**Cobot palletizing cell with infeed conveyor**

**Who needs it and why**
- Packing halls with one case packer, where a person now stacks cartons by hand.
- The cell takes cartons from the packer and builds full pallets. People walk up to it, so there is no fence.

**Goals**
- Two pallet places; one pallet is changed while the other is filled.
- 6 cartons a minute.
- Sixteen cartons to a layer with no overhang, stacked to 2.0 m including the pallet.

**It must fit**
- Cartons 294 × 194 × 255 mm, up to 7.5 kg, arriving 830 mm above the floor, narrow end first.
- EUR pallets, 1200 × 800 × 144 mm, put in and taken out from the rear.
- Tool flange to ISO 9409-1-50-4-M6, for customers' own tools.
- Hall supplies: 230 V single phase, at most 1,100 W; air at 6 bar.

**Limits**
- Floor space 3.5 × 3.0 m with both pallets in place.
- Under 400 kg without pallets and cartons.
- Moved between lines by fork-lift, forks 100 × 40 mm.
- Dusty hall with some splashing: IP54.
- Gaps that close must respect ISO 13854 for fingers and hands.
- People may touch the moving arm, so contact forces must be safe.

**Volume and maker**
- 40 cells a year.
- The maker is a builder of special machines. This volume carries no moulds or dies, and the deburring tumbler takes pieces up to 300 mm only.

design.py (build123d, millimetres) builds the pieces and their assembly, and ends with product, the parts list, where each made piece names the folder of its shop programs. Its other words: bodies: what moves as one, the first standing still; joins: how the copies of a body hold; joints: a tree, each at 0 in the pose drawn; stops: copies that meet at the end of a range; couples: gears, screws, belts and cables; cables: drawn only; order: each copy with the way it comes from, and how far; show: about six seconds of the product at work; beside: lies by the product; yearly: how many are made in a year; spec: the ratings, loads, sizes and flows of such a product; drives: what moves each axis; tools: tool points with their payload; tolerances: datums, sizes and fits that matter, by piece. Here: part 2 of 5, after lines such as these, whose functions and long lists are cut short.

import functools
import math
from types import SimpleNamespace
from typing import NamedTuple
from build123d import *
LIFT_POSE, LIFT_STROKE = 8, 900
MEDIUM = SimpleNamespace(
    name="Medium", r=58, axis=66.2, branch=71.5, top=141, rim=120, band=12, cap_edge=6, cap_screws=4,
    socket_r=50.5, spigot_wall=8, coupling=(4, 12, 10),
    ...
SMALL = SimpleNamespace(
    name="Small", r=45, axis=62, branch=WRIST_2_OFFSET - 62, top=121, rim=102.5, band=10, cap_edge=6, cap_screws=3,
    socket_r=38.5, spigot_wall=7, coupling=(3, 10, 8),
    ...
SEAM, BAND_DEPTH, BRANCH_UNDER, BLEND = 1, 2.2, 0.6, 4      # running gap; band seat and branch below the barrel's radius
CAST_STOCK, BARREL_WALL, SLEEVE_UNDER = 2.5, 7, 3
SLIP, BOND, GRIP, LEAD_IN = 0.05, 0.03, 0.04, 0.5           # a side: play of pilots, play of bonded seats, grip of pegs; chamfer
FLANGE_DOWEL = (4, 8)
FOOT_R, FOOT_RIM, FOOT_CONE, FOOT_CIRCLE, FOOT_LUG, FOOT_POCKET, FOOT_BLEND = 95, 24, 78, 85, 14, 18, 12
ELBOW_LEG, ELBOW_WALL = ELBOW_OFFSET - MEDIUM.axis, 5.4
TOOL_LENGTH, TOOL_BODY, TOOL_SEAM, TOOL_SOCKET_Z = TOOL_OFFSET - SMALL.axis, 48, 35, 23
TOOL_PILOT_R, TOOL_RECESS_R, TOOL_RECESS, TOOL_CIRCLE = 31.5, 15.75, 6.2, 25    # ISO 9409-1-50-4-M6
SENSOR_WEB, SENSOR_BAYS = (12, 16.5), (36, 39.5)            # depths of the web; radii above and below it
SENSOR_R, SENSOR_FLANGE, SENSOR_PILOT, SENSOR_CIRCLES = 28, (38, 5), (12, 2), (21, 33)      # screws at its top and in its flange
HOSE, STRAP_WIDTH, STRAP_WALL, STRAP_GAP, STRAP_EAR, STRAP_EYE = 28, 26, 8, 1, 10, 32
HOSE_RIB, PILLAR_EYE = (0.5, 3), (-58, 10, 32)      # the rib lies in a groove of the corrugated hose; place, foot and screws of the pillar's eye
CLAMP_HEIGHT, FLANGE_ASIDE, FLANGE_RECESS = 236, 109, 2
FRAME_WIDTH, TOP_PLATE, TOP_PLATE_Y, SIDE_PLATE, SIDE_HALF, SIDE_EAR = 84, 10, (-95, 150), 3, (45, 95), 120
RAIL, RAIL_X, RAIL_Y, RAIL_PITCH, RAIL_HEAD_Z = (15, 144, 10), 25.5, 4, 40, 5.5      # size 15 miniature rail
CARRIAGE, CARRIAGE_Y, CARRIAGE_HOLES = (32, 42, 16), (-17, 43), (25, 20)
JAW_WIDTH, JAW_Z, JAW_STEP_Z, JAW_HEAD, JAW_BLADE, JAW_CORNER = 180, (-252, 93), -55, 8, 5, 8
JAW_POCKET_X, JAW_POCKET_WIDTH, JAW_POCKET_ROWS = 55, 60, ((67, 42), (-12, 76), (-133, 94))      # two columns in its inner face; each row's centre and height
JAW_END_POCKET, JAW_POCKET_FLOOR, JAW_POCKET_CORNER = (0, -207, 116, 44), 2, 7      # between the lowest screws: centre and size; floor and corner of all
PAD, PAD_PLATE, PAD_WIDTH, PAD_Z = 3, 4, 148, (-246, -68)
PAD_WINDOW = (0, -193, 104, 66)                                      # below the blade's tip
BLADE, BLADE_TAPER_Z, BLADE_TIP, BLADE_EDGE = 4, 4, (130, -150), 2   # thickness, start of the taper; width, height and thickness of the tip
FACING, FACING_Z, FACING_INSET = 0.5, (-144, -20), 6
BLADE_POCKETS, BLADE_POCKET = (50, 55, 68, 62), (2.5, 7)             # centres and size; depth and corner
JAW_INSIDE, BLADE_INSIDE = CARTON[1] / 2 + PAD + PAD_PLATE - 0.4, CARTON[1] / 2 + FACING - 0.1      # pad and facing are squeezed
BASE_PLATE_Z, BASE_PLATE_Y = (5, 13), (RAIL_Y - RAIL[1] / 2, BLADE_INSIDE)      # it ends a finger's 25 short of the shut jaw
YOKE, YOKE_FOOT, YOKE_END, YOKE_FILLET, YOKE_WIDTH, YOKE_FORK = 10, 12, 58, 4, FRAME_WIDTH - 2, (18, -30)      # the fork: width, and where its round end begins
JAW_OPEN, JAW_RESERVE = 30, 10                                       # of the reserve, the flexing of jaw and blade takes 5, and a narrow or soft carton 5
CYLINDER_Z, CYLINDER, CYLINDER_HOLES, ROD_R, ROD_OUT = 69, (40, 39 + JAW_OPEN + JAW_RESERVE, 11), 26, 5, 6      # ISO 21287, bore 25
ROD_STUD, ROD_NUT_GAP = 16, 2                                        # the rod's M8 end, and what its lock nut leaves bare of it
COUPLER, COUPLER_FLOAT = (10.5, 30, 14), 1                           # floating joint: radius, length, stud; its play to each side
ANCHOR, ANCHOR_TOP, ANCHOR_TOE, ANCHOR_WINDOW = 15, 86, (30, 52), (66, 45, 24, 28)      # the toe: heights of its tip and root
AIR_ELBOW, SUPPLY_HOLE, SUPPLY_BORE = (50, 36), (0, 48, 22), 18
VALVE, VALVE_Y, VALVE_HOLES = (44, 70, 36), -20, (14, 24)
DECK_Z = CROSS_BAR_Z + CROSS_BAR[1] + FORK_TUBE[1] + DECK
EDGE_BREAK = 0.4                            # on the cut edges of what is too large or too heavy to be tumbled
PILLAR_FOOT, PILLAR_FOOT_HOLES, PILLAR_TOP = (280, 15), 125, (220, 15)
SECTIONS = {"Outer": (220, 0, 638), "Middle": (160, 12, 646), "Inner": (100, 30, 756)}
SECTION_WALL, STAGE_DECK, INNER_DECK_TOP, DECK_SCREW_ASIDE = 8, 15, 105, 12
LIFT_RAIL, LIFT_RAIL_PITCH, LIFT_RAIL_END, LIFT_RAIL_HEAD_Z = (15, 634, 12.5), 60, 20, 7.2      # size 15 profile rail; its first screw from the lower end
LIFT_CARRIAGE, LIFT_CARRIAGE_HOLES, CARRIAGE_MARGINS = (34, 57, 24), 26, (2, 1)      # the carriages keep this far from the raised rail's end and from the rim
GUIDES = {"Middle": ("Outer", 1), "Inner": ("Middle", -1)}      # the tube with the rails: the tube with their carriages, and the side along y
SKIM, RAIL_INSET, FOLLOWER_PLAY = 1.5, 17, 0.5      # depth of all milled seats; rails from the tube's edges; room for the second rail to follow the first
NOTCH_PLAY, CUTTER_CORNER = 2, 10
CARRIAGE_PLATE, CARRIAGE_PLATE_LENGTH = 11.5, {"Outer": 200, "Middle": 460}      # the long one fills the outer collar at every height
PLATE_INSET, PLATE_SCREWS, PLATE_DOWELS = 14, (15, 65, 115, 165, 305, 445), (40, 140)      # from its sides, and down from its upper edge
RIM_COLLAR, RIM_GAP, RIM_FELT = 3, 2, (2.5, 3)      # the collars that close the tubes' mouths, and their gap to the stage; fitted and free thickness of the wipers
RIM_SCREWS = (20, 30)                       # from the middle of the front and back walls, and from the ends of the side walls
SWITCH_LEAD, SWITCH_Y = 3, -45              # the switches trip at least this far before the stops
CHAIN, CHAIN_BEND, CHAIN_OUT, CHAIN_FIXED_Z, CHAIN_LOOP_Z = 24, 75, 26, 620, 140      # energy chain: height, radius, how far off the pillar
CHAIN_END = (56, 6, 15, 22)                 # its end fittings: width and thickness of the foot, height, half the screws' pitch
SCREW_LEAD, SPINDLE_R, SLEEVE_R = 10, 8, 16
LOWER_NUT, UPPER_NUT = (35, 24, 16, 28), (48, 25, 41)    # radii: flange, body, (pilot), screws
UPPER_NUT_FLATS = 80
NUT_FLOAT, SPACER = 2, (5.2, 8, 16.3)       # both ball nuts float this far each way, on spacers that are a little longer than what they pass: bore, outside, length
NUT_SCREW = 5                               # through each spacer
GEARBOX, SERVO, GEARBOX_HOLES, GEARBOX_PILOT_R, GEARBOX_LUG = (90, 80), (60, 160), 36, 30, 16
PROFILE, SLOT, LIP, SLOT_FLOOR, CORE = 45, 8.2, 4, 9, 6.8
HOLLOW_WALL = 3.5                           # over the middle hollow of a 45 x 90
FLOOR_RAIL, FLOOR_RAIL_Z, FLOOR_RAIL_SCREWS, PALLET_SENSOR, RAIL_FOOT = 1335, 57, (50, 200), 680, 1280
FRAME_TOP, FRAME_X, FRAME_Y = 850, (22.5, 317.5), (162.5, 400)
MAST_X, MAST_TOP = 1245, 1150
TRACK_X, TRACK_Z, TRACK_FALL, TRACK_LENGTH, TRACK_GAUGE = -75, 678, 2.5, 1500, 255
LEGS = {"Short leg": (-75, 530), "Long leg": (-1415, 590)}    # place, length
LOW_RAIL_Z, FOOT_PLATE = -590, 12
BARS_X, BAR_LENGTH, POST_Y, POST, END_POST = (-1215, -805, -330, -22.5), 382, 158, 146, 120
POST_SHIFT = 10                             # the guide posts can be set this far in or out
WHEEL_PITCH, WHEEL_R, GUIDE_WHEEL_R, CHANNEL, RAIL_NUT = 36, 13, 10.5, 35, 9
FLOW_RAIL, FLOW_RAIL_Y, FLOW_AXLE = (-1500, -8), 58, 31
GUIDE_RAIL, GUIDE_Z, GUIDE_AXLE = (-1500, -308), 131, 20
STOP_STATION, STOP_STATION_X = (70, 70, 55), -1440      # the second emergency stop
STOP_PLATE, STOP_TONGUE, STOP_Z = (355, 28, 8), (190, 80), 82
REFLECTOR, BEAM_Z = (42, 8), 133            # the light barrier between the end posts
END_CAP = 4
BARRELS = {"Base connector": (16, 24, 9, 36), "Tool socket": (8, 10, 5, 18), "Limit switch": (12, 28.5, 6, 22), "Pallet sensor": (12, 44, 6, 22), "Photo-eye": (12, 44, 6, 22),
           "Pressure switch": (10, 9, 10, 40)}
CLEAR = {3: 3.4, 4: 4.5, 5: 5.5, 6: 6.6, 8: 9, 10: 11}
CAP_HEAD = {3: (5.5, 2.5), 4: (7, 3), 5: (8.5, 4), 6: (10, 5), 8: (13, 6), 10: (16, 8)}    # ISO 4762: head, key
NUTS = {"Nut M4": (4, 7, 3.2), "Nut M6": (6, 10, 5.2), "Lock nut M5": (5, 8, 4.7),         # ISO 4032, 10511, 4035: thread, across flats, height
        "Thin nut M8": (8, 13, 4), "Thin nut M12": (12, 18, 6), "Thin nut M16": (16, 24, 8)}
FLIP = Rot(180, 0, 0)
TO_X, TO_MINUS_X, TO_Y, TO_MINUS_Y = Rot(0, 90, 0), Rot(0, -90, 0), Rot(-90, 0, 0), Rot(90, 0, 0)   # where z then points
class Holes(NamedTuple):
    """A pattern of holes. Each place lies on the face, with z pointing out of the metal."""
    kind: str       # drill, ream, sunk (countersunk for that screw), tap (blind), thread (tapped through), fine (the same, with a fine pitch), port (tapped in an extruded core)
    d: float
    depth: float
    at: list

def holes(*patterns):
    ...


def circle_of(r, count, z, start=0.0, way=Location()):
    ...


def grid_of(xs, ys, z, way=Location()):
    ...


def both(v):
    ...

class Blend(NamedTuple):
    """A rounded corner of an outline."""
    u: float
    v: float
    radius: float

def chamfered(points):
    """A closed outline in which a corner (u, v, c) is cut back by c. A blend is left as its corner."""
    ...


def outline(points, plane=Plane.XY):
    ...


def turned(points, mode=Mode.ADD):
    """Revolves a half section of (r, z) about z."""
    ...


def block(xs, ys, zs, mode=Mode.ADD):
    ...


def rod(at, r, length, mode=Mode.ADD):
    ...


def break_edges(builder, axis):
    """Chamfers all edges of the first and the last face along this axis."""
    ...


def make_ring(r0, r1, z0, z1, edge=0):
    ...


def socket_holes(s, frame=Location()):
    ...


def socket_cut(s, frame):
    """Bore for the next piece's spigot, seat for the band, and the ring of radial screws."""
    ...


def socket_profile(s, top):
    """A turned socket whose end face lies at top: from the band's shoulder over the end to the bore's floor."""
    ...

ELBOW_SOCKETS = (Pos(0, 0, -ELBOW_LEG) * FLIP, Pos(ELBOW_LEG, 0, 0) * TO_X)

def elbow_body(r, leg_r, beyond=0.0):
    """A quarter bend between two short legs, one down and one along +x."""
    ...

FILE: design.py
def elbow_room(beyond=0.0):
    return elbow_body(MEDIUM.r - BRANCH_UNDER - ELBOW_WALL, MEDIUM.socket_r - CAST_STOCK, beyond)


def make_elbow():
    with BuildPart() as elbow:
        add(elbow_body(MEDIUM.r - BRANCH_UNDER, MEDIUM.r - BRANCH_UNDER))
        add(elbow_room(), mode=Mode.SUBTRACT)
        for frame in ELBOW_SOCKETS:
            socket_cut(MEDIUM, frame)
    return elbow.part


# The force sensor hangs from the web of its housing, and the tool flange from the sensor alone.
def sensor_housing_profile():
    (top, seat), (upper, lower), pilot, end = SENSOR_WEB, SENSOR_BAYS, SENSOR_PILOT[0] + SLIP, SEAM - TOOL_SEAM
    return [(pilot, -seat, LEAD_IN), (lower, -seat), (lower, end, LEAD_IN), (SMALL.r, end, 0.3), *socket_profile(SMALL, 0), (upper, -SMALL.band), (upper, -top), (pilot, -top)]


def sensor_housing_holes():
    top, seat = SENSOR_WEB
    return SimpleNamespace(sensor=Holes("drill", CLEAR[5], seat - top, circle_of(SENSOR_CIRCLES[0], 4, -top, 45)),
                           dowel=Holes("ream", FLANGE_DOWEL[0], seat - top, circle_of(SENSOR_CIRCLES[0], 1, -top, 180)),
                           connector=Holes("fine", 8, SMALL.r - SENSOR_BAYS[1] + 0.5, [Pos(SMALL.r, 0, -TOOL_SOCKET_Z) * TO_X]),
                           coupling=socket_holes(SMALL))


def make_sensor_housing():
    with BuildPart() as housing:
        turned(sensor_housing_profile())
        holes(*vars(sensor_housing_holes()).values())
    return housing.part


def tool_flange_profile():
    face, pilot, floor = -TOOL_LENGTH, SENSOR_PILOT[0] + SLIP, -TOOL_SEAM - SENSOR_PILOT[1] - 0.5
    return [(0, face + TOOL_RECESS), (TOOL_RECESS_R, face + TOOL_RECESS), (TOOL_RECESS_R, face, LEAD_IN), (TOOL_PILOT_R, face, LEAD_IN),
            (TOOL_PILOT_R, -TOOL_BODY), (SMALL.r, -TOOL_BODY, 2), (SMALL.r, -TOOL_SEAM, 0.3), (pilot, -TOOL_SEAM, LEAD_IN), (pilot, floor), (0, floor)]


def tool_flange_holes():
    return SimpleNamespace(screws=Holes("tap", 6, 10, circle_of(TOOL_CIRCLE, 4, -TOOL_LENGTH, 45, FLIP)),
                           dowel=Holes("ream", 6, 7, circle_of(TOOL_CIRCLE, 1, -TOOL_LENGTH, 0, FLIP)),
                           sensor=Holes("tap", 4, 8.5, circle_of(SENSOR_CIRCLES[1], 6, -TOOL_SEAM, 30)),
                           sensor_dowel=Holes("ream", FLANGE_DOWEL[0], FLANGE_DOWEL[1] / 2, circle_of(SENSOR_CIRCLES[0], 1, -TOOL_SEAM, 180)))


def make_tool_flange():
    with BuildPart() as flange:
        turned(tool_flange_profile())
        holes(*vars(tool_flange_holes()).values())
    return flange.part


def sensor_threads():
    return Holes("drill", 5, 9, circle_of(SENSOR_CIRCLES[0], 4, -SENSOR_WEB[1], 45))


def make_force_sensor():
    (flange_r, flange), (pilot_r, pilot), top, bottom = SENSOR_FLANGE, SENSOR_PILOT, -SENSOR_WEB[1], -TOOL_SEAM
    pins = circle_of(SENSOR_CIRCLES[0], 1, top, 180) + circle_of(SENSOR_CIRCLES[0], 1, bottom, 180, FLIP)
    with BuildPart() as sensor:
        turned([(0, bottom - pilot), (pilot_r, bottom - pilot, LEAD_IN), (pilot_r, bottom), (flange_r, bottom, LEAD_IN), (flange_r, bottom + flange), (SENSOR_R, bottom + flange),
                (SENSOR_R, top, LEAD_IN), (pilot_r, top), (pilot_r, top + pilot, LEAD_IN), (0, top + pilot)])
        holes(sensor_threads(), Holes("drill", FLANGE_DOWEL[0], FLANGE_DOWEL[1] / 2 + 0.5, pins), Holes("drill", CLEAR[4], flange, circle_of(SENSOR_CIRCLES[1], 6, bottom + flange, 30)))
    return sensor.part


def strap_holes(tube):
    return Holes("drill", CLEAR[5], STRAP_EAR, grid_of([STRAP_GAP + STRAP_EAR], both(tube[0] + STRAP_WALL + 5), 0, TO_X))


def hose_eye(x):
    """Cuts the eye, with a rib that holds the hose."""
    r, (rib, width) = HOSE / 2 + 0.5, HOSE_RIB
    side = [(r + 1, STRAP_WIDTH / 2), (r, STRAP_WIDTH / 2 - 1), (r, width), (HOSE / 2 - rib, width / 2)]
    revolve(outline([(0, STRAP_WIDTH / 2), *side, *[(u, -z) for u, z in side[::-1]], (0, -STRAP_WIDTH / 2)], Plane((x, 0, 0), (1, 0, 0), (0, -1, 0))),
            Axis((x, 0, 0), (0, 0, 1)), mode=Mode.SUBTRACT)


def pillar_eye_holes():
    _, foot, pitch = PILLAR_EYE
    return Holes("drill", CLEAR[6], foot, [Pos(foot, 0, z) * TO_X for z in both(pitch)])


def make_pillar_eye():
    """x = 0 on the edge of the pillar's top plate."""
    _, foot, pitch = PILLAR_EYE
    with BuildPart() as eye:
        block((0, foot), both(PILLAR_TOP[1] / 2), both(pitch + 10))
        block((0, STRAP_EYE), both(PILLAR_TOP[1] / 2), both(STRAP_WIDTH / 2))
        rod(Pos(STRAP_EYE, 0, -STRAP_WIDTH / 2), HOSE / 2 + 6, STRAP_WIDTH)
        hose_eye(STRAP_EYE)
        holes(pillar_eye_holes())
    return eye.part


def make_hose_clamp(tube, eye):
    """Half a clamp round a link tube; the half with the eye carries the hose."""
    r = tube[0]
    with BuildPart() as half:
        with BuildSketch():
            Circle(r + STRAP_WALL)
            Rectangle(2 * (STRAP_GAP + STRAP_EAR), 2 * (r + STRAP_WALL + 11))
            if eye:
                with Locations((r + STRAP_EYE, 0)):
                    Circle(HOSE / 2 + 6)
                with Locations((r + 12, 0)):
                    Rectangle(16, 24)
            Circle(r, mode=Mode.SUBTRACT)
            split(bisect_by=Plane.YZ.offset(STRAP_GAP))
        extrude(amount=STRAP_WIDTH / 2, both=True)
        if eye:
            hose_eye(r + STRAP_EYE)
        holes(strap_holes(tube))
    return half.part


# ================================================================ side clamp
def flat_plate(shape, z0, z1, *patterns, broken=False):
    with BuildPart() as plate:
        extrude(Pos(0, 0, z0) * shape, z1 - z0, dir=(0, 0, 1))
        if broken:
            break_edges(plate, Axis.Z)
        holes(*patterns)
    return plate.part


def rounded_plate(xs, ys, corner, *openings):
    """A rectangle with round corners, less round (x, y, d) and oblong (x, y, w, h) openings."""
    with BuildSketch() as shape:
        with Locations((sum(xs) / 2, sum(ys) / 2)):
            RectangleRounded(xs[1] - xs[0], ys[1] - ys[0], corner)
        for x, y, *size in openings:
            with Locations((x, y)):
                if len(size) == 1:
                    Circle(size[0] / 2, mode=Mode.SUBTRACT)
                else:
                    RectangleRounded(*size, 6, mode=Mode.SUBTRACT)
    return shape.sketch


TOP_PLATE_Z = (CLAMP_HEIGHT + FLANGE_RECESS - TOP_PLATE, CLAMP_HEIGHT + FLANGE_RECESS)
TOP_SCREWS, BASE_SCREWS = [(y, sum(TOP_PLATE_Z) / 2) for y in (-54, 0, 54, 108)], [(y, sum(BASE_PLATE_Z) / 2) for y in (-32, 0, 32)]      # of the side plates
BLADE_SCREWS_X, BLADE_SCREWS_Z, ANCHOR_SCREWS_Y = (-34, -12, 12, 34), (30, 54, 78), (15, 47, 79)


def edge_threads(row):
    return Holes("tap", 4, 10, [Pos(x, y, z) * way for x, way in zip(both(FRAME_WIDTH / 2), (TO_MINUS_X, TO_X)) for y, z in row])


def top_plate_shape():
    return rounded_plate(both(FRAME_WIDTH / 2), TOP_PLATE_Y, 3, SUPPLY_HOLE, (0, -71, 52, 32), (0, VALVE_Y, 52, 32), (0, FLANGE_ASIDE, 2 * TOOL_RECESS_R))


def top_plate_holes():
    centre = Pos(0, FLANGE_ASIDE, CLAMP_HEIGHT)
    return SimpleNamespace(flange=Holes("drill", CLEAR[6], TOP_PLATE - FLANGE_RECESS, [centre * at for at in circle_of(TOOL_CIRCLE, 4, 0, 45)]),
                           dowel=Holes("ream", 6, TOP_PLATE - FLANGE_RECESS, [centre * Pos(0, TOOL_CIRCLE, 0)]),
                           valve=Holes("drill", CLEAR[4], TOP_PLATE, [Pos(0, VALVE_Y, TOP_PLATE_Z[1]) * at for at in valve_threads().at]),
                           edges=edge_threads(TOP_SCREWS))


def make_top_plate():
    with BuildPart() as plate:
        add(flat_plate(top_plate_shape(), *TOP_PLATE_Z))
        rod(Pos(0, FLANGE_ASIDE, CLAMP_HEIGHT), TOOL_PILOT_R + SLIP, FLANGE_RECESS, Mode.SUBTRACT)     # takes the flange's 63 pilot
        holes(*vars(top_plate_holes()).values())
    return plate.part


def side_plate_shape():
    """Flat: x along the clamp, y up."""
    (low, high), top = SIDE_HALF, TOP_PLATE_Z[1]
    with BuildSketch() as shape:
        add(outline([(-low, BASE_PLATE_Z[0]), (low, BASE_PLATE_Z[0]), (low, 70), (high, top - 16), (SIDE_EAR, top - 16), (SIDE_EAR, top),
                     (-high, top), (-high, top - 16), (-low, 70)]))
        fillet(shape.vertices(), 3)
    return shape.sketch


def side_plate_holes(row=TOP_SCREWS + BASE_SCREWS):
    return Holes("drill", CLEAR[4], SIDE_PLATE, [Pos(y, z, SIDE_PLATE) for y, z in row])


def make_side_plate():
    return flat_plate(side_plate_shape(), 0, SIDE_PLATE, side_plate_holes())


RAIL_HOLES_Y = [RAIL_PITCH * (k - 1.5) for k in range(4)]
ROD_END = CYLINDER[1] + ROD_OUT + JAW_RESERVE       # from the cylinder's rear face, with a carton in the jaws
COUPLER_START = ROD_END + ROD_NUT_GAP + NUTS["Thin nut M8"][2]
ANCHOR_Y = (ROD_END + YOKE - JAW_INSIDE, BLADE_INSIDE)
ANCHOR_FACE = COUPLER_START + COUPLER[1] + YOKE - JAW_INSIDE


def base_plate_shape():
    return rounded_plate(both(FRAME_WIDTH / 2), BASE_PLATE_Y, 3, (0, -30, 32, 60))


def base_plate_holes():
    z0, z1 = BASE_PLATE_Z
    return SimpleNamespace(rails=Holes("thread", 3, z1 - z0, grid_of(both(RAIL_X), [RAIL_Y + y for y in RAIL_HOLES_Y], z1)),
                           anchor=Holes("sunk", 5, z1 - z0, grid_of([0], ANCHOR_SCREWS_Y, z0, FLIP)), edges=edge_threads(BASE_SCREWS),
                           blade=Holes("tap", 4, 10, grid_of(BLADE_SCREWS_X, [BLADE_INSIDE], (z0 + z1) / 2, TO_Y)))


def make_base_plate():
    return flat_plate(base_plate_shape(), *BASE_PLATE_Z, *vars(base_plate_holes()).values())


def anchor_shape():
    """Flat: x along the clamp, y up. It takes the piston rod's floating joint, and backs the blade."""
    (toe, back), sole, (x, z, *size) = ANCHOR_Y, BASE_PLATE_Z[1], ANCHOR_WINDOW
    with BuildSketch() as shape:
        add(outline([(toe, sole), (back, sole), (back, ANCHOR_TOP), (ANCHOR_FACE, ANCHOR_TOP), (ANCHOR_FACE, ANCHOR_TOE[1]), (toe, ANCHOR_TOE[0])]))
        fillet(shape.vertices(), 2)
        with Locations((x, z)):
            RectangleRounded(*size, 6, mode=Mode.SUBTRACT)
    return shape.sketch


def anchor_holes():
    return SimpleNamespace(foot=Holes("tap", 5, 10, grid_of(ANCHOR_SCREWS_Y, [BASE_PLATE_Z[1]], 0, TO_MINUS_Y)),
                           blade=Holes("tap", 5, 13.5, grid_of([ANCHOR_Y[1]], BLADE_SCREWS_Z, 0, TO_X)),
                           rod=Holes("tap", 8, COUPLER[2] + 2, [Pos(ANCHOR_FACE, CYLINDER_Z, 0) * TO_MINUS_X]))


def make_anchor_block():
    return flat_plate(anchor_shape(), *both(ANCHOR / 2), *vars(anchor_holes()).values())


def rail_section(rail, play):
    """A profile rail with its two ball grooves."""
    half, top, groove = rail[0] / 2 + play, rail[2] + play, rail[2] - 3.3
    side = [(half, 0), (half, groove - 1.2 - play), (half - 1.2, groove), (half, groove + 1.2 + play), (half, top)]
    return outline(side + [(-x, z) for x, z in side[::-1]], Plane.XZ)


def make_rail(size, screws, d, seat):
    """Along y. The screws' heads sink to the height seat."""
    at = grid_of([0], screws, size[2])
    with BuildPart() as rail:
        extrude(rail_section(size, 0), size[1] / 2, both=True)
        holes(Holes("drill", d + 0.5, size[2], at), Holes("drill", CAP_HEAD[d][0] + 0.5, size[2] - seat, at))
    return rail.part


def carriage_threads():
    return Holes("drill", 3, 5, grid_of(both(CARRIAGE_HOLES[0] / 2), both(CARRIAGE_HOLES[1] / 2), CARRIAGE[2]))


def make_carriage(size, rail, threads):
    with BuildPart() as carriage:
        block(both(size[0] / 2), both(size[1] / 2), (4, size[2]))
        extrude(rail_section(rail, 0.03), size[1], both=True, mode=Mode.SUBTRACT)
        holes(threads)
    return carriage.part


YOKE_Z = BASE_PLATE_Z[1] + CARRIAGE[2]
JAW_FLAT = Pos(0, -JAW_INSIDE, 0) * TO_MINUS_Y       # the jaw's plane: x along the track, y up, z outward
BLADE_FLAT = Rot(0, 0, 180) * Pos(0, -BLADE_INSIDE, 0) * TO_MINUS_Y
DIAMOND = [(CYLINDER_HOLES / 2 ** 0.5 * math.cos(a), CYLINDER_Z + CYLINDER_HOLES / 2 ** 0.5 * math.sin(a)) for a in (0, math.pi / 2, math.pi, -math.pi / 2)]
HEEL_SCREW = (0, YOKE_Z + YOKE_FOOT / 2)
PAD_SCREWS = [(x, z) for x in both(11) for z in (-83, -145)] + [(x, z) for x in both(66) for z in (-192, -238)] + [(0, -238)]


def yoke_holes():
    foot = [Pos(x, y, YOKE_Z + YOKE_FOOT - CARRIAGE[2]) * at for x in both(RAIL_X) for y in CARRIAGE_Y for at in carriage_threads().at]
    return SimpleNamespace(carriages=Holes("drill", CLEAR[3], YOKE_FOOT, foot), cylinder=Holes("drill", CLEAR[5], YOKE, [JAW_FLAT * Pos(x, z, 0) for x, z in DIAMOND]),
                           heel=Holes("tap", 5, 13.5, [JAW_FLAT * Pos(*HEEL_SCREW, 0)]))


def make_yoke():
    y, top, (fork, fork_y) = -JAW_INSIDE, YOKE_Z + YOKE_FOOT, YOKE_FORK
    with BuildPart() as yoke:
        extrude(outline([(y, YOKE_Z), (YOKE_END, YOKE_Z), (YOKE_END, top), (y + YOKE, top), (y + YOKE, JAW_Z[1]), (y, JAW_Z[1])], Plane.YZ), YOKE_WIDTH / 2, both=True)
        fillet(yoke.edges().filter_by(Axis.X).sort_by_distance((0, y + YOKE, top))[0], YOKE_FILLET)
        with BuildSketch(Plane.XY.offset(YOKE_Z)):
            with Locations((0, YOKE_END)):
                SlotCenterToCenter(2 * (YOKE_END - fork_y), fork, rotation=90)
        extrude(amount=YOKE_FOOT, mode=Mode.SUBTRACT)
        holes(*vars(yoke_holes()).values())
    return yoke.part


def jaw_shape():
    return rounded_plate(both(JAW_WIDTH / 2), JAW_Z, JAW_CORNER)


def jaw_holes():
    return SimpleNamespace(yoke=Holes("drill", CLEAR[5], JAW_HEAD, [Pos(x, z, JAW_HEAD) for x, z in (*DIAMOND, HEEL_SCREW)]),
                           pad=Holes("drill", CLEAR[4], JAW_BLADE, [Pos(x, z, JAW_BLADE) for x, z in PAD_SCREWS]),
                           air=Holes("fine", 10, JAW_HEAD, [Pos(*AIR_ELBOW, JAW_HEAD)]))


def jaw_pockets():
    """Centre, size and depth of each. They keep clamp and carton within the arm's payload, and leave a spine under the screws."""
    pockets = [(x, z, JAW_POCKET_WIDTH, height) for z, height in JAW_POCKET_ROWS for x in both(JAW_POCKET_X)] + [JAW_END_POCKET]
    return [((x, z), size, (JAW_HEAD if z > JAW_STEP_Z else JAW_BLADE) - JAW_POCKET_FLOOR) for x, z, *size in pockets]


def make_jaw():
    with BuildPart() as jaw:
        add(flat_plate(jaw_shape(), 0, JAW_HEAD))
        block(both(JAW_WIDTH), (JAW_Z[0], JAW_STEP_Z), (JAW_BLADE, JAW_HEAD), Mode.SUBTRACT)
        for centre, size, depth in jaw_pockets():
            with BuildSketch():
                with Locations(centre):
                    RectangleRounded(*size, JAW_POCKET_CORNER)
            extrude(amount=depth, mode=Mode.SUBTRACT)
        holes(*vars(jaw_holes()).values())
    return jaw.part


def pad_shape():
    return rounded_plate(both(PAD_WIDTH / 2), PAD_Z, 6, PAD_WINDOW)


def pad_plate_holes():
    return Holes("thread", 4, PAD_PLATE, [Pos(x, z, PAD_PLATE) for x, z in PAD_SCREWS])


def make_pad_plate():
    return flat_plate(pad_shape(), 0, PAD_PLATE, pad_plate_holes())


def make_jaw_pad():
    return flat_plate(pad_shape(), 0, PAD)


def blade_outline(z0, z1, inset=0):
    """The blade narrows from the facing's upper edge to its tip."""
    (tip, tip_z), shoulder = BLADE_TIP, FACING_Z[1]
    half = lambda z: (JAW_WIDTH - (JAW_WIDTH - tip) * max(shoulder - z, 0) / (shoulder - tip_z)) / 2 - inset
    side = [(half(z), z) for z in sorted({z0, shoulder, z1})]
    with BuildSketch() as shape:
        add(outline(side + [(-x, z) for x, z in side[::-1]]))
        fillet(shape.vertices().group_by(Axis.Y)[0] + shape.vertices().group_by(Axis.Y)[-1], JAW_CORNER)
    return shape.sketch


def blade_shape():
    return blade_outline(BLADE_TIP[1], JAW_Z[1])


def blade_holes():
    return SimpleNamespace(base=Holes("drill", CLEAR[4], BLADE, grid_of(BLADE_SCREWS_X, [sum(BASE_PLATE_Z) / 2], BLADE)),
                           anchor=Holes("drill", CLEAR[5], BLADE, grid_of([0], BLADE_SCREWS_Z, BLADE)))


def make_blade():
    (x, z, *size), (depth, corner), tip = BLADE_POCKETS, BLADE_POCKET, BLADE_TIP[1]
    with BuildPart() as blade:
        add(flat_plate(blade_shape(), 0, BLADE))
        extrude(outline([(tip, BLADE_EDGE), (BLADE_TAPER_Z, BLADE), (tip, BLADE)], Plane.YZ), JAW_WIDTH, both=True, mode=Mode.SUBTRACT)
        with BuildSketch(Plane.XY.offset(BLADE)):
            with Locations((-x, z), (x, z)):
                RectangleRounded(*size, corner)
        extrude(amount=-depth, mode=Mode.SUBTRACT)
        holes(*vars(blade_holes()).values())
    return blade.part


def facing_shape():
    return blade_outline(*FACING_Z, FACING_INSET)


def make_blade_facing():
    return flat_plate(facing_shape(), 0, FACING)


def cylinder_threads():
    return Holes("drill", 5, 14, [Pos(x, z - CYLINDER_Z, 0) * FLIP for x, z in DIAMOND])


def make_cylinder():
    """z = 0 on its rear face."""
    (side, length, corner), end = CYLINDER, 8 + 10 + JAW_OPEN + JAW_RESERVE
    with BuildPart() as barrel:
        with BuildSketch():
            RectangleRounded(side, side, corner, rotation=45)
        extrude(amount=length)
        turned([(0, 8), (12.5, 8), (12.5, end), (ROD_R + 0.03, end), (ROD_R + 0.03, length), (0, length)], Mode.SUBTRACT)
        holes(cylinder_threads())
    return barrel.part


def make_piston():
    back = 8 + JAW_RESERVE
    with BuildPart() as piston:
        turned([(0, back), (12.47, back), (12.47, back + 10), (ROD_R, back + 10), (ROD_R, ROD_END), (4, ROD_END), (4, ROD_END + ROD_STUD, 0.8), (0, ROD_END + ROD_STUD)])
    return piston.part


# The floating joint lets the rod follow the yoke as the grip bends it. z = 0 on the face that the rod's lock nut bears on.
COUPLER_HEAD, COUPLER_SOCKET, COUPLER_HEX = (14, 20), 23, (13, 25)      # the captive head; end of the socket; key and start of the stud's hexagon


def coupler_thread():
    return Holes("drill", 8, ROD_END + ROD_STUD - COUPLER_START + 2, [Location() * FLIP])


def coupler_head(play):
    z0, z1 = COUPLER_HEAD
    return [(0, z0), (7 + play, z0), (7 + play, z1), (4 + play, z1), (4 + play, COUPLER_HEX[1])]


def make_coupler_socket():
    with BuildPart() as socket:
        with BuildSketch():
            RegularPolygon(COUPLER_HEX[0] / 2, 6, major_radius=False)
        extrude(amount=8)
        turned([(0, 8), (COUPLER[0], 8, 1), (COUPLER[0], COUPLER_SOCKET, 1), (0, COUPLER_SOCKET)])
        turned([*coupler_head(COUPLER_FLOAT), (0, COUPLER_HEX[1])], Mode.SUBTRACT)
        holes(coupler_thread())
    return socket.part


def make_coupler_stud():
    (key, start), (_, length, stud) = COUPLER_HEX, COUPLER
    with BuildPart() as pin:
        turned([*coupler_head(0), (4, length + stud, 0.8), (0, length + stud)])
        with BuildSketch(Plane.XY.offset(start)):
            RegularPolygon(key / 2, 6, major_radius=False)
        extrude(amount=length - start)
    return pin.part


def make_air_elbow():
    """It leads the air through the jaw, and has a push-in port on each side."""
    with BuildPart() as elbow:
        turned([(0, -JAW_HEAD - 8), (4.2, -JAW_HEAD - 8), (4.2, -JAW_HEAD), (5, -JAW_HEAD), (5, 0), (6.5, 0), (6.5, 18, 1), (0, 18)])
        rod(Pos(0, 0, 12) * TO_Y, 5, 16)
    return elbow.part


def valve_threads():
    return Holes("drill", 4, 8, grid_of(both(VALVE_HOLES[0]), both(VALVE_HOLES[1]), 0))


def make_valve():
    with BuildPart() as valve:
        block(both(VALVE[0] / 2), both(VALVE[1] / 2), (-VALVE[2], 0))
        chamfer(valve.edges().filter_by(Axis.Y), 3)
        holes(valve_threads())
    return valve.part


# ================================================================ pillar
def octagon(side, cut):
    h = side / 2
    return chamfered([(h, -h, cut), (h, h, cut), (-h, h, cut), (-h, -h, cut)])


SECTION_Y = {"Outer": 0, "Inner": 0, "Middle": SECTIONS["Middle"][0] / 2 - (SECTIONS["Inner"][0] / 2 - SKIM + LIFT_CARRIAGE[2])}
HELD = {holder: name for name, (holder, _) in GUIDES.items()}
PLATE_HEIGHT = LIFT_CARRIAGE[2] - SKIM      # of a carriage plate's inner face over the rails' seats
LIFT_RAIL_HOLES_Y = [LIFT_RAIL_END - LIFT_RAIL[1] / 2 + LIFT_RAIL_PITCH * k for k in range(11)]


def guide_side(name):
    """Turns +y to the side of this section's rails."""
    return Rot(0, 0, 0 if GUIDES[name][1] > 0 else 180)


def seat_frame(name):
    """On the seats of a section's rails, in the retracted pillar: x across, y up from the pillar's foot, z outward."""
    return Pos(0, SECTION_Y[name], 0) * guide_side(name) * Plane((0, SECTIONS[name][0] / 2 - SKIM, 0), (-1, 0, 0), (0, 1, 0)).location


def rail_x(name):
    return SECTIONS[name][0] / 2 - RAIL_INSET


def rail_places(name):
    """The master rail, at +x, lies against its seat's shoulder."""
    return [seat_frame(name) * Pos(x, SECTIONS[name][1] + LIFT_RAIL[1] / 2, 0) for x in both(rail_x(name))]


def rail_seats(name):
    """Two rebates along the tube's edges, in the seats' frame."""
    side, z0, _ = SECTIONS[name]
    shoulder, out, ys = rail_x(name) - LIFT_RAIL[0] / 2, side / 2 + 2 * CUTTER_CORNER, (z0 - 2 * CUTTER_CORNER, z0 + LIFT_RAIL[1] + CUTTER_CORNER + 2)
    return [rounded_plate(xs, ys, CUTTER_CORNER) for xs in ((-out, FOLLOWER_PLAY - shoulder), (shoulder, out))]


def carriage_heights(name):
    half = LIFT_CARRIAGE[1] / 2
    return SECTIONS[name][1] + LIFT_STROKE / 2 + CARRIAGE_MARGINS[0] + half, SECTIONS[GUIDES[name][0]][2] - CARRIAGE_MARGINS[1] - half


def lift_carriage_threads():
    return Holes("drill", 4, 5.5, grid_of(both(LIFT_CARRIAGE_HOLES / 2), both(LIFT_CARRIAGE_HOLES / 2), LIFT_CARRIAGE[2]))


def rail_seat_threads(rails):
    return Holes("thread", 4, SECTION_WALL - SKIM, [rail * at for rail in rails for at in grid_of([0], LIFT_RAIL_HOLES_Y, 0)])


def plate_frame(holder):
    """The milled land under a section's carriage plate: y = 0 on the rim."""
    return seat_frame(HELD[holder]) * Pos(0, SECTIONS[holder][2], PLATE_HEIGHT)

def carriage_notch(holder):
    """Half its width, and its depth from the rim."""
    name = HELD[holder]
    return rail_x(name) + LIFT_CARRIAGE[0] / 2 + NOTCH_PLAY, SECTIONS[holder][2] - carriage_heights(name)[0] + LIFT_CARRIAGE[1] / 2 + CUTTER_CORNER + NOTCH_PLAY


def plate_fixings(holder, z):
    """Places of the screws and of the dowels between a carriage plate and its tube."""
    xs = both(SECTIONS[holder][0] / 2 - PLATE_INSET)
    return grid_of(xs, [-y for y in PLATE_SCREWS if y < CARRIAGE_PLATE_LENGTH[holder]], z), [Pos(x, -y, z) for x, y in zip(xs, PLATE_DOWELS)]


def land_holes(holder):
    screws_at, dowels_at = ([plate_frame(holder) * at for at in places] for places in plate_fixings(holder, 0))
    return SimpleNamespace(screws=Holes("thread", 6, SECTION_WALL - SKIM, screws_at), dowels=Holes("ream", 6, SECTION_WALL - SKIM, dowels_at))


def carriage_plate_shape(holder):
    return rounded_plate(both(SECTIONS[holder][0] / 2), (-CARRIAGE_PLATE_LENGTH[holder], 0), 2)


def carriage_channels(holder):
    """From and to, across the plate. The master rail's carriages lie against their channel's inner shoulder."""
    x = rail_x(HELD[holder])
    return [(middle - LIFT_CARRIAGE[0] / 2 - play, middle + LIFT_CARRIAGE[0] / 2 + FOLLOWER_PLAY) for middle, play in ((-x, FOLLOWER_PLAY), (x, 0))]


def carriage_plate_holes(holder):
    name, t = HELD[holder], CARRIAGE_PLATE
    carriages = [Pos(x, y - SECTIONS[holder][2], t - LIFT_CARRIAGE[2]) * at for x in both(rail_x(name)) for y in carriage_heights(name) for at in lift_carriage_threads().at]
    screws_at, dowels_at = plate_fixings(holder, t)
    return SimpleNamespace(carriages=Holes("drill", CLEAR[4], t, carriages), carriage_heads=Holes("drill", CAP_HEAD[4][0] + 1, 4.5, carriages),
                           screws=Holes("drill", CLEAR[6], t, screws_at), heads=Holes("drill", CAP_HEAD[6][0] + 1, 6.5, screws_at), dowels=Holes("ream", 6, t, dowels_at),
                           collar=Holes("tap", 3, 8, grid_of(both(RIM_SCREWS[0]), [0], t / 2, TO_Y)))


def make_carriage_plate(holder):
    pattern = carriage_plate_holes(holder)
    with BuildPart() as plate:
        add(flat_plate(carriage_plate_shape(holder), 0, CARRIAGE_PLATE, broken=True))
        for xs in carriage_channels(holder):
            block(xs, (-CARRIAGE_PLATE_LENGTH[holder], 0), (0, SKIM), Mode.SUBTRACT)
        holes(*vars(pattern).values())
        mouths = [wire.edge() for wire in plate.faces().sort_by(Axis.Z)[-1].inner_wires()]
        chamfer([mouth for mouth in mouths if 2 * mouth.radius > pattern.dowels.d + 1], EDGE_BREAK)      # of the counterbores
    return plate.part


def rim_frame(holder):
    """On a section's rim, about its middle: +y toward its carriage plate."""
    return Pos(0, SECTION_Y[holder], SECTIONS[holder][2]) * guide_side(HELD[holder])


def rim_screws(holder):
    """Of half a collar: three in the tube's rim, and the last in the carriage plate's edge."""
    half, (middle, end) = SECTIONS[holder][0] / 2, RIM_SCREWS
    wall = half - SECTION_WALL / 2
    return [(wall, half - end), (wall, end - half), (middle, -wall), (middle, half - SKIM + CARRIAGE_PLATE / 2)]


def rim_shape(holder, gap):
    """Half of what closes a tube's mouth, with this gap to the stage that slides through it."""
    name, half = HELD[holder], SECTIONS[holder][0] / 2
    seat, front, side = half - LIFT_CARRIAGE[2], half - SKIM + CARRIAGE_PLATE, SECTIONS[name][0]
    back = seat + SKIM - side - (CARRIAGE_PLATE - SKIM) * (name in HELD)
    (x0, x1), face, top, edge = (rail_x(name) + x for x in both(LIFT_RAIL[0] / 2 + gap)), seat + SKIM + gap, seat + LIFT_RAIL[2] + gap, side / 2 + gap
    with BuildSketch() as shape:
        add(outline([(0, -half), Blend(half, -half, 2), Blend(half, front, 2), (0, front), (0, face), (x0, face), (x0, top), (x1, top),
                     (x1, seat + gap), (edge, seat + gap), (edge, back - gap), (0, back - gap)]))
    return shape.sketch


def rim_collar_holes(holder):
    return Holes("drill", CLEAR[3], RIM_COLLAR, [Pos(x, y, RIM_COLLAR) for x, y in rim_screws(holder)])


def make_rim_collar(holder):
    return flat_plate(rim_shape(holder, RIM_GAP), 0, RIM_COLLAR, rim_collar_holes(holder))


def make_rim_wiper(holder):
    return flat_plate(rim_shape(holder, 0), 0, RIM_FELT[1], Holes("drill", CLEAR[3], RIM_FELT[1], [Pos(x, y, RIM_FELT[1]) for x, y in rim_screws(holder)]))


MIDDLE_DECK_Z = (SECTIONS["Middle"][1], SECTIONS["Middle"][1] + STAGE_DECK)
INNER_DECK_Z = (INNER_DECK_TOP - STAGE_DECK, INNER_DECK_TOP)


def deck_screws(name, r):
    """The middle deck's lie in line with the ball screw, so that it goes in one way round only."""
    if name == "Inner":
        return [Rot(0, 0, 90 * k) * Pos(r, DECK_SCREW_ASIDE, sum(INNER_DECK_Z) / 2) * TO_X for k in range(4)]
    return [Pos(0, SECTION_Y[name] * (k % 2), 0) * Rot(0, 0, 90 * k) * Pos(r, 0, sum(MIDDLE_DECK_Z) / 2) * TO_X for k in range(4)]


# Both switches watch the middle section's lower edge from 1.5 away: it covers the lower one at the bottom, and uncovers the upper one's whole face at the top.
LIMIT_SWITCHES = [Pos(SECTIONS["Outer"][0] / 2, SWITCH_Y, SECTIONS["Middle"][1] + z) * TO_X
                  for z in (SWITCH_LEAD, LIFT_STROKE / 2 - SWITCH_LEAD - BARRELS["Limit switch"][0] / 2)]
FIXED_CHAIN_END = Pos(-CHAIN_BEND, -SECTIONS["Outer"][0] / 2, CHAIN_FIXED_Z) * TO_MINUS_Y
MOVING_CHAIN_END = Pos(CHAIN_BEND, -PILLAR_TOP[0] / 2, -PILLAR_TOP[1] / 2) * TO_MINUS_Y


def chain_end_screws(end, z=0):
    return [end * at for at in grid_of(both(CHAIN_END[3]), [0], z)]


def section_holes(name):
    """All but those in the milled seats."""
    found = {}
    if name in HELD:
        found["collar"] = Holes("tap", 3, 8, [rim_frame(name) * Pos(u, y, 0) for x, y in rim_screws(name)[:-1] for u in both(x)])
    if name in GUIDES:
        found["deck"] = Holes("sunk", 5, SECTION_WALL, deck_screws(name, SECTIONS[name][0] / 2))
    else:
        found |= dict(switches=Holes("fine", 12, SECTION_WALL, LIMIT_SWITCHES), chain=Holes("thread", 6, SECTION_WALL, chain_end_screws(FIXED_CHAIN_END)))
    return SimpleNamespace(**found)


def make_section(name):
    side, z0, z1 = SECTIONS[name]
    with BuildPart() as section:
        with BuildSketch(Plane.XY.offset(z0)):
            with Locations((0, SECTION_Y[name])):
                Rectangle(side, side)
                Rectangle(side - 2 * SECTION_WALL, side - 2 * SECTION_WALL, mode=Mode.SUBTRACT)
        extrude(amount=z1 - z0)
        if name in GUIDES:
            for seat in rail_seats(name):
                add(seat_frame(name) * flat_plate(seat, 0, SKIM), mode=Mode.SUBTRACT)
            holes(rail_seat_threads(rail_places(name)))
        if name in HELD:
            (half, depth), land = carriage_notch(name), rounded_plate(both(side), (-CARRIAGE_PLATE_LENGTH[name] - FOLLOWER_PLAY, side), 1)
            add(plate_frame(name) * flat_plate(land, 0, SKIM), mode=Mode.SUBTRACT)
            add(plate_frame(name) * flat_plate(rounded_plate(both(half), both(depth), CUTTER_CORNER), -SECTION_WALL, 0), mode=Mode.SUBTRACT)
            holes(*vars(land_holes(name)).values())
        holes(*vars(section_holes(name)).values())
    return section.part


def make_chain_end():
    """z = 0 on the face that it is screwed to; the chain hangs from it along -y, and a comb in it grips the leads."""
    width, foot, height, _ = CHAIN_END
    with BuildPart() as end:
        block(both(width / 2), both(height / 2), (0, foot))
        block(both(CHAIN / 2 + 3), both(height / 2), (0, CHAIN_OUT + CHAIN / 2 + 3))
        block(both(CHAIN / 2), both(height), (CHAIN_OUT - CHAIN / 2, CHAIN_OUT + CHAIN / 2), Mode.SUBTRACT)
        holes(Holes("drill", CLEAR[6], foot, chain_end_screws(Location(), foot)))
    return end.part


def pillar_foot_shape():
    return rounded_plate(both(PILLAR_FOOT[0] / 2), both(PILLAR_FOOT[0] / 2), 12, (0, 0, 2 * GEARBOX_PILOT_R + 0.4))


def pillar_foot_holes():
    t = PILLAR_FOOT[1]
    return SimpleNamespace(deck=Holes("drill", CLEAR[10], t, grid_of(both(PILLAR_FOOT_HOLES), both(PILLAR_FOOT_HOLES), 0)),
                           gearbox=Holes("thread", 8, t, grid_of(both(GEARBOX_HOLES), both(GEARBOX_HOLES), -t, FLIP)))


def make_pillar_foot():
    return flat_plate(pillar_foot_shape(), -PILLAR_FOOT[1], 0, *vars(pillar_foot_holes()).values())


def pillar_top_shape():
    return rounded_plate(both(PILLAR_TOP[0] / 2), both(PILLAR_TOP[0] / 2), 6)


PILLAR_EYE_AT = Plane((PILLAR_EYE[0], -PILLAR_TOP[0] / 2, -PILLAR_TOP[1] / 2), (0, -1, 0), (1, 0, 0)).location


def pillar_top_holes():
    t = PILLAR_TOP[1]
    return SimpleNamespace(foot=Holes("thread", 8, t, circle_of(FOOT_CIRCLE, 4, 0, 45)), dowels=Holes("ream", 8, t, circle_of(FOOT_CIRCLE, 2, 0, 90)),
                           chain=Holes("tap", 6, 12, chain_end_screws(MOVING_CHAIN_END)),
                           eye=Holes("tap", 6, 11, [PILLAR_EYE_AT * at * Pos(0, 0, -PILLAR_EYE[1]) for at in pillar_eye_holes().at]))


def make_pillar_top():
    return flat_plate(pillar_top_shape(), -PILLAR_TOP[1], 0, *vars(pillar_top_holes()).values())


def stage_deck_side(name):
    return SECTIONS[name][0] - 2 * SECTION_WALL - 0.4


def stage_deck_shape(name, bore_r):
    with BuildSketch() as shape:
        add(outline([(x, y + SECTION_Y[name]) for x, y in octagon(stage_deck_side(name), 3)]))
        Circle(bore_r + NUT_FLOAT + 0.2, mode=Mode.SUBTRACT)
    return shape.sketch


def middle_deck_shape():
    return stage_deck_shape("Middle", LOWER_NUT[2])


def middle_deck_holes():
    return SimpleNamespace(nut=Holes("drill", SPACER[1] + 2 * NUT_FLOAT, STAGE_DECK, circle_of(LOWER_NUT[3], 4, MIDDLE_DECK_Z[0], 0, FLIP)),
                           edges=Holes("tap", 5, 10, deck_screws("Middle", stage_deck_side("Middle") / 2)))


def make_middle_deck():
    return flat_plate(middle_deck_shape(), *MIDDLE_DECK_Z, *vars(middle_deck_holes()).values())


def inner_deck_shape():
    return stage_deck_shape("Inner", UPPER_NUT[1])


def inner_deck_holes():
    return SimpleNamespace(nut=Holes("thread", NUT_SCREW, STAGE_DECK, circle_of(UPPER_NUT[2], 4, INNER_DECK_Z[0], 45, FLIP)),
                           edges=Holes("tap", 5, 10, deck_screws("Inner", stage_deck_side("Inner") / 2)))


def make_inner_deck():
    return flat_plate(inner_deck_shape(), *INNER_DECK_Z, *vars(inner_deck_holes()).values())


# The two-stage ball screw, drawn retracted. The spindle's hexagon head turns the sleeve, and collars end both strokes.
# The gearmotor alone places the spindle, and the rails alone the stages: the inner deck lies on its nut's greased flange, and the middle deck hangs on washers under its nut.
NUT_FLANGE, UPPER_FLANGE, DRIVE_R, DRIVE_FLAT, DRIVE_HEX = 10, 16, 7, 6, 19
NUT_BOTTOM, NUT_SEAT, NUT_TOP, UPPER_NUT_TOP = 8, 60, INNER_DECK_Z[0] - UPPER_FLANGE, 135
LOWER_FLANGE_Z = MIDDLE_DECK_Z[0] + SPACER[2]
OUTPUT_TOP, OUTPUT_BOTTOM, DRIVE_LENGTH = -8, -70, 35


def spindle_thread():
    return Holes("drill", 6, 11, [Pos(0, 0, OUTPUT_TOP - DRIVE_LENGTH) * FLIP])


def make_spindle():
    head = NUT_SEAT + LIFT_STROKE / 2
    with BuildPart() as spindle:
        turned([(0, OUTPUT_TOP - DRIVE_LENGTH), (DRIVE_R, OUTPUT_TOP - DRIVE_LENGTH, 0.5), (DRIVE_R, OUTPUT_TOP), (13, OUTPUT_TOP), (13, NUT_BOTTOM), (SPINDLE_R, NUT_BOTTOM), (SPINDLE_R, head), (0, head)])
        with BuildSketch(Plane.XY.offset(head)):
            RegularPolygon(DRIVE_HEX / 2, 6, major_radius=False)
        extrude(amount=20)
        block((DRIVE_FLAT, 20), both(20), (OUTPUT_TOP - DRIVE_LENGTH, OUTPUT_TOP), Mode.SUBTRACT)
        holes(spindle_thread())
    return spindle.part


def sleeve_foot(play):
    return [(SLEEVE_R + 3 + play, NUT_SEAT + 0.05 - play), (SLEEVE_R + 3 + play, NUT_SEAT + 8 + play), (SLEEVE_R + play, NUT_SEAT + 8 + play)]


def make_sleeve_screw():
    collar = UPPER_NUT_TOP + LIFT_STROKE / 2
    with BuildPart() as sleeve:
        turned([(0, NUT_SEAT + 0.05), *sleeve_foot(0), (SLEEVE_R, collar), (SLEEVE_R + 5, collar), (SLEEVE_R + 5, collar + 8), (0, collar + 8)])
        with BuildSketch():
            RegularPolygon(DRIVE_HEX / 2 + 0.1, 6, major_radius=False)
        extrude(amount=collar + 8, mode=Mode.SUBTRACT)
    return sleeve.part


def lower_nut_threads():
    return Holes("drill", NUT_SCREW, NUT_FLANGE + 0.5, circle_of(LOWER_NUT[3], 4, LOWER_FLANGE_Z, 0, FLIP))


def make_lower_nut():
    (flange, body, pilot, _), seat, bore = LOWER_NUT, LOWER_FLANGE_Z, SPINDLE_R + 0.04
    with BuildPart() as nut:
        turned([(bore, NUT_BOTTOM), (pilot, NUT_BOTTOM, 0.5), (pilot, seat), (flange, seat), (flange, seat + NUT_FLANGE), (body, seat + NUT_FLANGE), (body, NUT_TOP),
                (SLEEVE_R + 0.05, NUT_TOP), *sleeve_foot(0.05)[::-1], (bore, NUT_SEAT)])
        holes(lower_nut_threads())
    return nut.part


def make_upper_nut():
    (flange, body, circle), seat, bore = UPPER_NUT, INNER_DECK_Z[0], SLEEVE_R + 0.04
    with BuildPart() as nut:
        turned([(bore, NUT_TOP), (flange, NUT_TOP), (flange, seat), (body, seat), (body, UPPER_NUT_TOP, 0.5), (bore, UPPER_NUT_TOP)])
        block(both(UPPER_NUT_FLATS / 2), both(UPPER_NUT_FLATS / 2), (NUT_TOP, UPPER_NUT_TOP), Mode.INTERSECT)
        holes(Holes("drill", SPACER[1] + 2 * NUT_FLOAT, UPPER_FLANGE, circle_of(circle, 4, seat, 45)))
    return nut.part


def make_spacer():
    bore, outside, length = SPACER
    return make_ring(bore / 2, outside / 2, 0, length, 0.2)


def gearbox_screws():
    return grid_of(both(GEARBOX_HOLES), both(GEARBOX_HOLES), -PILLAR_FOOT[1] - GEARBOX_LUG, FLIP)


def output_section(play):
    return [(0, OUTPUT_BOTTOM - play), (20 + play, OUTPUT_BOTTOM - play), (20 + play, -50 + play), (15 + play, -50 + play), (15 + play, OUTPUT_TOP), (0, OUTPUT_TOP)]


def make_gearmotor():
    top, (side, height), (servo, length) = -PILLAR_FOOT[1], GEARBOX, SERVO
    with BuildPart() as case:
        block(both(side / 2), both(side / 2), (top - height, top))
        block((side / 2, side / 2 + length), both(servo / 2), (top - (height + servo) / 2, top - (height - servo) / 2))
        chamfer(case.edges().filter_by(Axis.X).group_by(Axis.X)[-1], 6)
        rod(Pos(0, 0, top), GEARBOX_PILOT_R, 5)
        turned(output_section(0.04), Mode.SUBTRACT)
        rod(gearbox_screws(), 7.25, height - GEARBOX_LUG, Mode.SUBTRACT)
        holes(Holes("drill", CLEAR[8], GEARBOX_LUG, gearbox_screws()), Holes("drill", 16, height / 2, [Pos(0, 0, top - height) * FLIP]))
    return case.part


def make_gearmotor_output():
    """A hollow shaft: its flat turns the spindle, and an end screw draws the spindle's shoulder down on it."""
    floor = OUTPUT_TOP - DRIVE_LENGTH - 2
    with BuildPart() as output:
        turned(output_section(0))
        rod(Pos(0, 0, floor), DRIVE_R + 0.02, OUTPUT_TOP - floor, Mode.SUBTRACT)
        block((DRIVE_FLAT + 0.02, DRIVE_R + 1), both(5), (floor, OUTPUT_TOP))
        holes(Holes("drill", CLEAR[6], floor - OUTPUT_BOTTOM, [Pos(0, 0, floor)]))
    return output.part


# ================================================================ slotted profile
def profile_section(cells):
    """Outline and hollows of a 45 x 45 profile, or of a 45 x 90 that is wide along x."""
    h = PROFILE / 2
    slot = [(-SLOT / 2, h), (-SLOT / 2, h - LIP), (-10, h - LIP), (-10, 12.5), (-6.5, SLOT_FLOOR)]
    slot += [(-u, v) for u, v in slot[::-1]]
    cores = both(h) if cells == 2 else (0,)
    half = h * cells
    side = [(x - u, -v) for x in cores for u, v in slot[::-1]] + [(half, -h, 1.5)] + [(half - h + v, u) for u, v in slot] + [(half, h, 1.5)]
    hollows = [(x, 0, CORE) for x in cores] + [(x, y, 7.5) for x in both(half - 6.25) for y in both(h - 6.25)]
    centre = [(10, HOLLOW_WALL - h), (10, -11), (13, -7), (13, 7), (10, 11), (10, h - HOLLOW_WALL)]
    return chamfered(side + [(-p[0], -p[1], *p[2:]) for p in side]), hollows, [centre + [(-x, -y) for x, y in centre]] * (cells - 1)


def core_ends(cells, length, ends=(0, 1)):
    xs = both(PROFILE / 2) if cells == 2 else (0,)
    return Holes("port", 8, 24, [Pos(x, 0, length * end) * (Location() if end else FLIP) for end in ends for x in xs])


def across(d, places, way, depth=PROFILE / 2 + SLOT_FLOOR, half=PROFILE / 2):
    """Holes from one side through a core, at (sideways, along) places. way: the side."""
    side = Plane(way).z_dir
    return Holes("drill", d, depth, [Pos(Vector(u * abs(side.Y), u * abs(side.X), z) + side * half) * way for u, z in places])


def key_holes(places, way, half=PROFILE / 2):
    """For the key of a core screw whose head lies in the opposite slot."""
    return across(6, places, way, 2 * half - PROFILE / 2 + SLOT_FLOOR + 0.5, half)


def bolt_holes(places, way):
    """For a screw right through, with its head on the slot's floor, or on the far wall of the middle hollow."""
    return [across(CLEAR[8], places, way, PROFILE), across(14, places, way, 6)]


BAR_SCREWS, LEG_GAP = both(TRACK_GAUGE / 2), TRACK_GAUGE - PROFILE
LOW_RAIL = LEGS["Short leg"][0] - LEGS["Long leg"][0] - 2 * PROFILE
FRAME_POST = FRAME_TOP - PROFILE - DECK_Z
FRAME_BAR, FRAME_CROSS_BAR = FRAME_X[1] - FRAME_X[0] + PROFILE, FRAME_Y[1] - FRAME_Y[0]
GUIDE_SCREW_Z = GUIDE_Z - PROFILE
END_POST_HOLES = [core_ends(1, END_POST, [0]), *bolt_holes([(0, STOP_Z - PROFILE)], TO_MINUS_X)]
BEAM_AT = across(0, [(0, BEAM_Z - PROFILE)], TO_Y).at


# name: cells, length (along z from 0), holes
PROFILES = {
    "Track beam": (2, TRACK_LENGTH, [key_holes([(0, TRACK_LENGTH + x + dx) for x, _ in LEGS.values() for dx in both(PROFILE / 2)], TO_MINUS_X, PROFILE)]),
    **{name: (2, length, [core_ends(2, length), key_holes([(0, length + LOW_RAIL_Z + 2 * PROFILE)], TO_X, PROFILE),
                          key_holes([(-PROFILE / 2, length + LOW_RAIL_Z + 2 * PROFILE + 12)], TO_Y)]) for name, (_, length) in LEGS.items()},
    "Low rail": (1, LOW_RAIL, [core_ends(1, LOW_RAIL)]),
    "Cross tie": (1, LEG_GAP, [core_ends(1, LEG_GAP)]),
    "Track bar": (1, BAR_LENGTH, [*bolt_holes([(0, BAR_LENGTH / 2 + y) for y in BAR_SCREWS], TO_Y), *bolt_holes([(0, BAR_LENGTH / 2 + y) for y in both(FLOW_RAIL_Y)], TO_MINUS_Y),
                                  key_holes([(0, BAR_LENGTH / 2 + y) for k in (-1, 0, 1) for y in both(POST_Y + k * POST_SHIFT)], TO_MINUS_Y)]),
    "Guide post": (1, POST, [core_ends(1, POST, [0]), *bolt_holes([(0, GUIDE_SCREW_Z)], TO_Y)]),
    "Reflector post": (1, END_POST, [*END_POST_HOLES, Holes("thread", 4, PROFILE / 2, BEAM_AT)]),
    "Sensor post": (1, END_POST, [*END_POST_HOLES, Holes("fine", 12, PROFILE, BEAM_AT)]),
    "Floor rail": (2, FLOOR_RAIL, [*bolt_holes([(0, z) for z in FLOOR_RAIL_SCREWS], TO_Y),
                                   Holes("fine", 12, PROFILE, across(0, [(0, PALLET_SENSOR)], TO_Y).at)]),
    "Frame post": (1, FRAME_POST, [core_ends(1, FRAME_POST)]),
    "Frame bar": (1, FRAME_BAR, [key_holes([(0, PROFILE / 2), (0, FRAME_BAR - PROFILE / 2)], TO_Y), key_holes([(0, FRAME_BAR - PROFILE / 2)], TO_X)]),
    "Frame cross bar": (1, FRAME_CROSS_BAR, [core_ends(1, FRAME_CROSS_BAR, [1]), key_holes([(0, PROFILE / 2)], TO_Y)]),
    "Mast": (2, MAST_TOP - DECK_Z, [core_ends(2, MAST_TOP - DECK_Z)]),
}


def make_profile(name):
    cells, length, patterns = PROFILES[name]
    edge, rounds, hollows = profile_section(cells)
    with BuildPart() as profile:
        with BuildSketch():
            add(outline(edge))
            for x, y, d in rounds:
                with Locations((x, y)):
                    Circle(d / 2, mode=Mode.SUBTRACT)
            for hollow in hollows:
                add(outline(hollow), mode=Mode.SUBTRACT)
        extrude(amount=length, dir=(0, 0, 1))
        holes(*patterns)
    return profile.part


def t_nut_thread():
    return Holes("drill", 8, 9, [Pos(0, 0, -1)])


def make_t_nut():
    """z = 0 on the profile's face, the slot along x."""
    with BuildPart() as nut:
        extrude(outline([(-3.95, -1), (3.95, -1), (3.95, -LIP), (9, -LIP), (9, -10, 1.5), (-9, -10, 1.5), (-9, -LIP), (-3.95, -LIP)], Plane.YZ), 10, both=True)
        holes(t_nut_thread())
    return nut.part


def make_end_cap(cells):
    with BuildPart() as cap:
        extrude(rounded_plate(both(cells * PROFILE / 2), both(PROFILE / 2), 2.5), END_CAP, dir=(0, 0, 1))
        for x, r in zip(both(PROFILE / 2) if cells == 2 else (0,), (CORE / 2 + GRIP, CORE / 2 - 0.4)):      # one peg grips, a second only keeps it straight
            rod(Pos(x, 0, -10), r, 10)
    return cap.part


# ================================================================ roller track
def foot_plate_shape():
    return rounded_plate(both(PROFILE), both(PROFILE / 2), 2)


def foot_plate_holes():
    return [Holes("sunk", 8, FOOT_PLATE, grid_of(both(PROFILE / 2), [0], -FOOT_PLATE, FLIP)), Holes("thread", 12, FOOT_PLATE, [Location()])]


def make_foot_plate():
    return flat_plate(foot_plate_shape(), -FOOT_PLATE, 0, *foot_plate_holes())


FOOT_BALL, FOOT_STEM = 18, 62


def make_swivel_foot():
    """Its stem leans with the track."""
    with BuildPart() as foot:
        turned([(0, 0), (40, 0), (40, 8, 2), (16, 19), (12, 25), (0, 25)])
        rod(Pos(0, 0, FOOT_BALL) * Rot(0, TRACK_FALL, 0), 6, FOOT_STEM)
    return foot.part


def rail_threads(xs):
    return Holes("drill", 8, RAIL_NUT, [Pos(x, 0, 0) * FLIP for x in xs])


def make_roller_rail(span, axle, wheel_r, screws, flare=(0, 0)):
    """A channel along x with its back on z = 0, pressed-in nuts, and wheels on riveted pins. flare: so many wheels at its start, bent back by this angle."""
    count = int((span[1] - span[0] - 4) // WHEEL_PITCH)
    first = (span[0] + span[1] - (count - 1) * WHEEL_PITCH) / 2
    wheels, height, splayed = [first + WHEEL_PITCH * k for k in range(count)], axle + 5, flare[0]
    knee = wheels[splayed] - WHEEL_PITCH / 2 if splayed else span[0]
    bent = Pos(knee, 0, height) * Rot(0, -flare[1], 0) * Pos(-knee, 0, -height)
    legs = [(Location(), (knee, span[1]), wheels[splayed:]), (bent, (span[0], knee), wheels[:splayed])][:2 if splayed else 1]
    with BuildPart() as rail:
        for frame, xs, _ in legs:
            with Locations(frame):
                block(xs, both(CHANNEL / 2), (0, height))
                block(xs, both(CHANNEL / 2 - 1.5), (4, height), Mode.SUBTRACT)
        rod([Pos(x, 0, 0) for x in screws], 6.5, RAIL_NUT)
        drains = [frame * Pos(x + WHEEL_PITCH / 2, 0, 0) * FLIP for frame, _, row in legs for x in row[:-1] if min(abs(x + WHEEL_PITCH / 2 - at) for at in screws) > 9]
        holes(Holes("drill", 4, 4.2, drains), rail_threads(screws))
        axles = [frame * Pos(x, -CHANNEL / 2, axle) * TO_Y for frame, _, row in legs for x in row]
        rod(above(axles, 1), 1.5, CHANNEL - 2)
        rod(above(axles, 3.5), wheel_r, CHANNEL - 7)
    return rail.part


def lug_holes(pitch):
    return Holes("drill", CLEAR[8], 4, grid_of(both(pitch / 2), [0], 4))


STATION_LUGS, STATION_BUTTON_AT = STOP_STATION[0] + 20, Pos(0, 0, STOP_STATION[2])


def make_stop_station():
    """z = 0 on the profile's face, the slot along x."""
    width, height, depth = STOP_STATION
    with BuildPart() as station:
        extrude(rounded_plate(both(STATION_LUGS / 2 + 10), both(15), 5), 4, dir=(0, 0, 1))
        extrude(rounded_plate(both(width / 2), both(height / 2), 8), depth, dir=(0, 0, 1))
        holes(lug_holes(STATION_LUGS), Holes("drill", 16, 14, [STATION_BUTTON_AT]))
    return station.part


def stop_plate_shape():
    """A bar from post to post, with a tongue that carries the bumpers."""
    with BuildSketch() as plate:
        Rectangle(*STOP_PLATE[:2])
        Rectangle(*STOP_TONGUE, align=(Align.CENTER, Align.MIN))
        fillet(plate.vertices(), 6)
    return plate.sketch
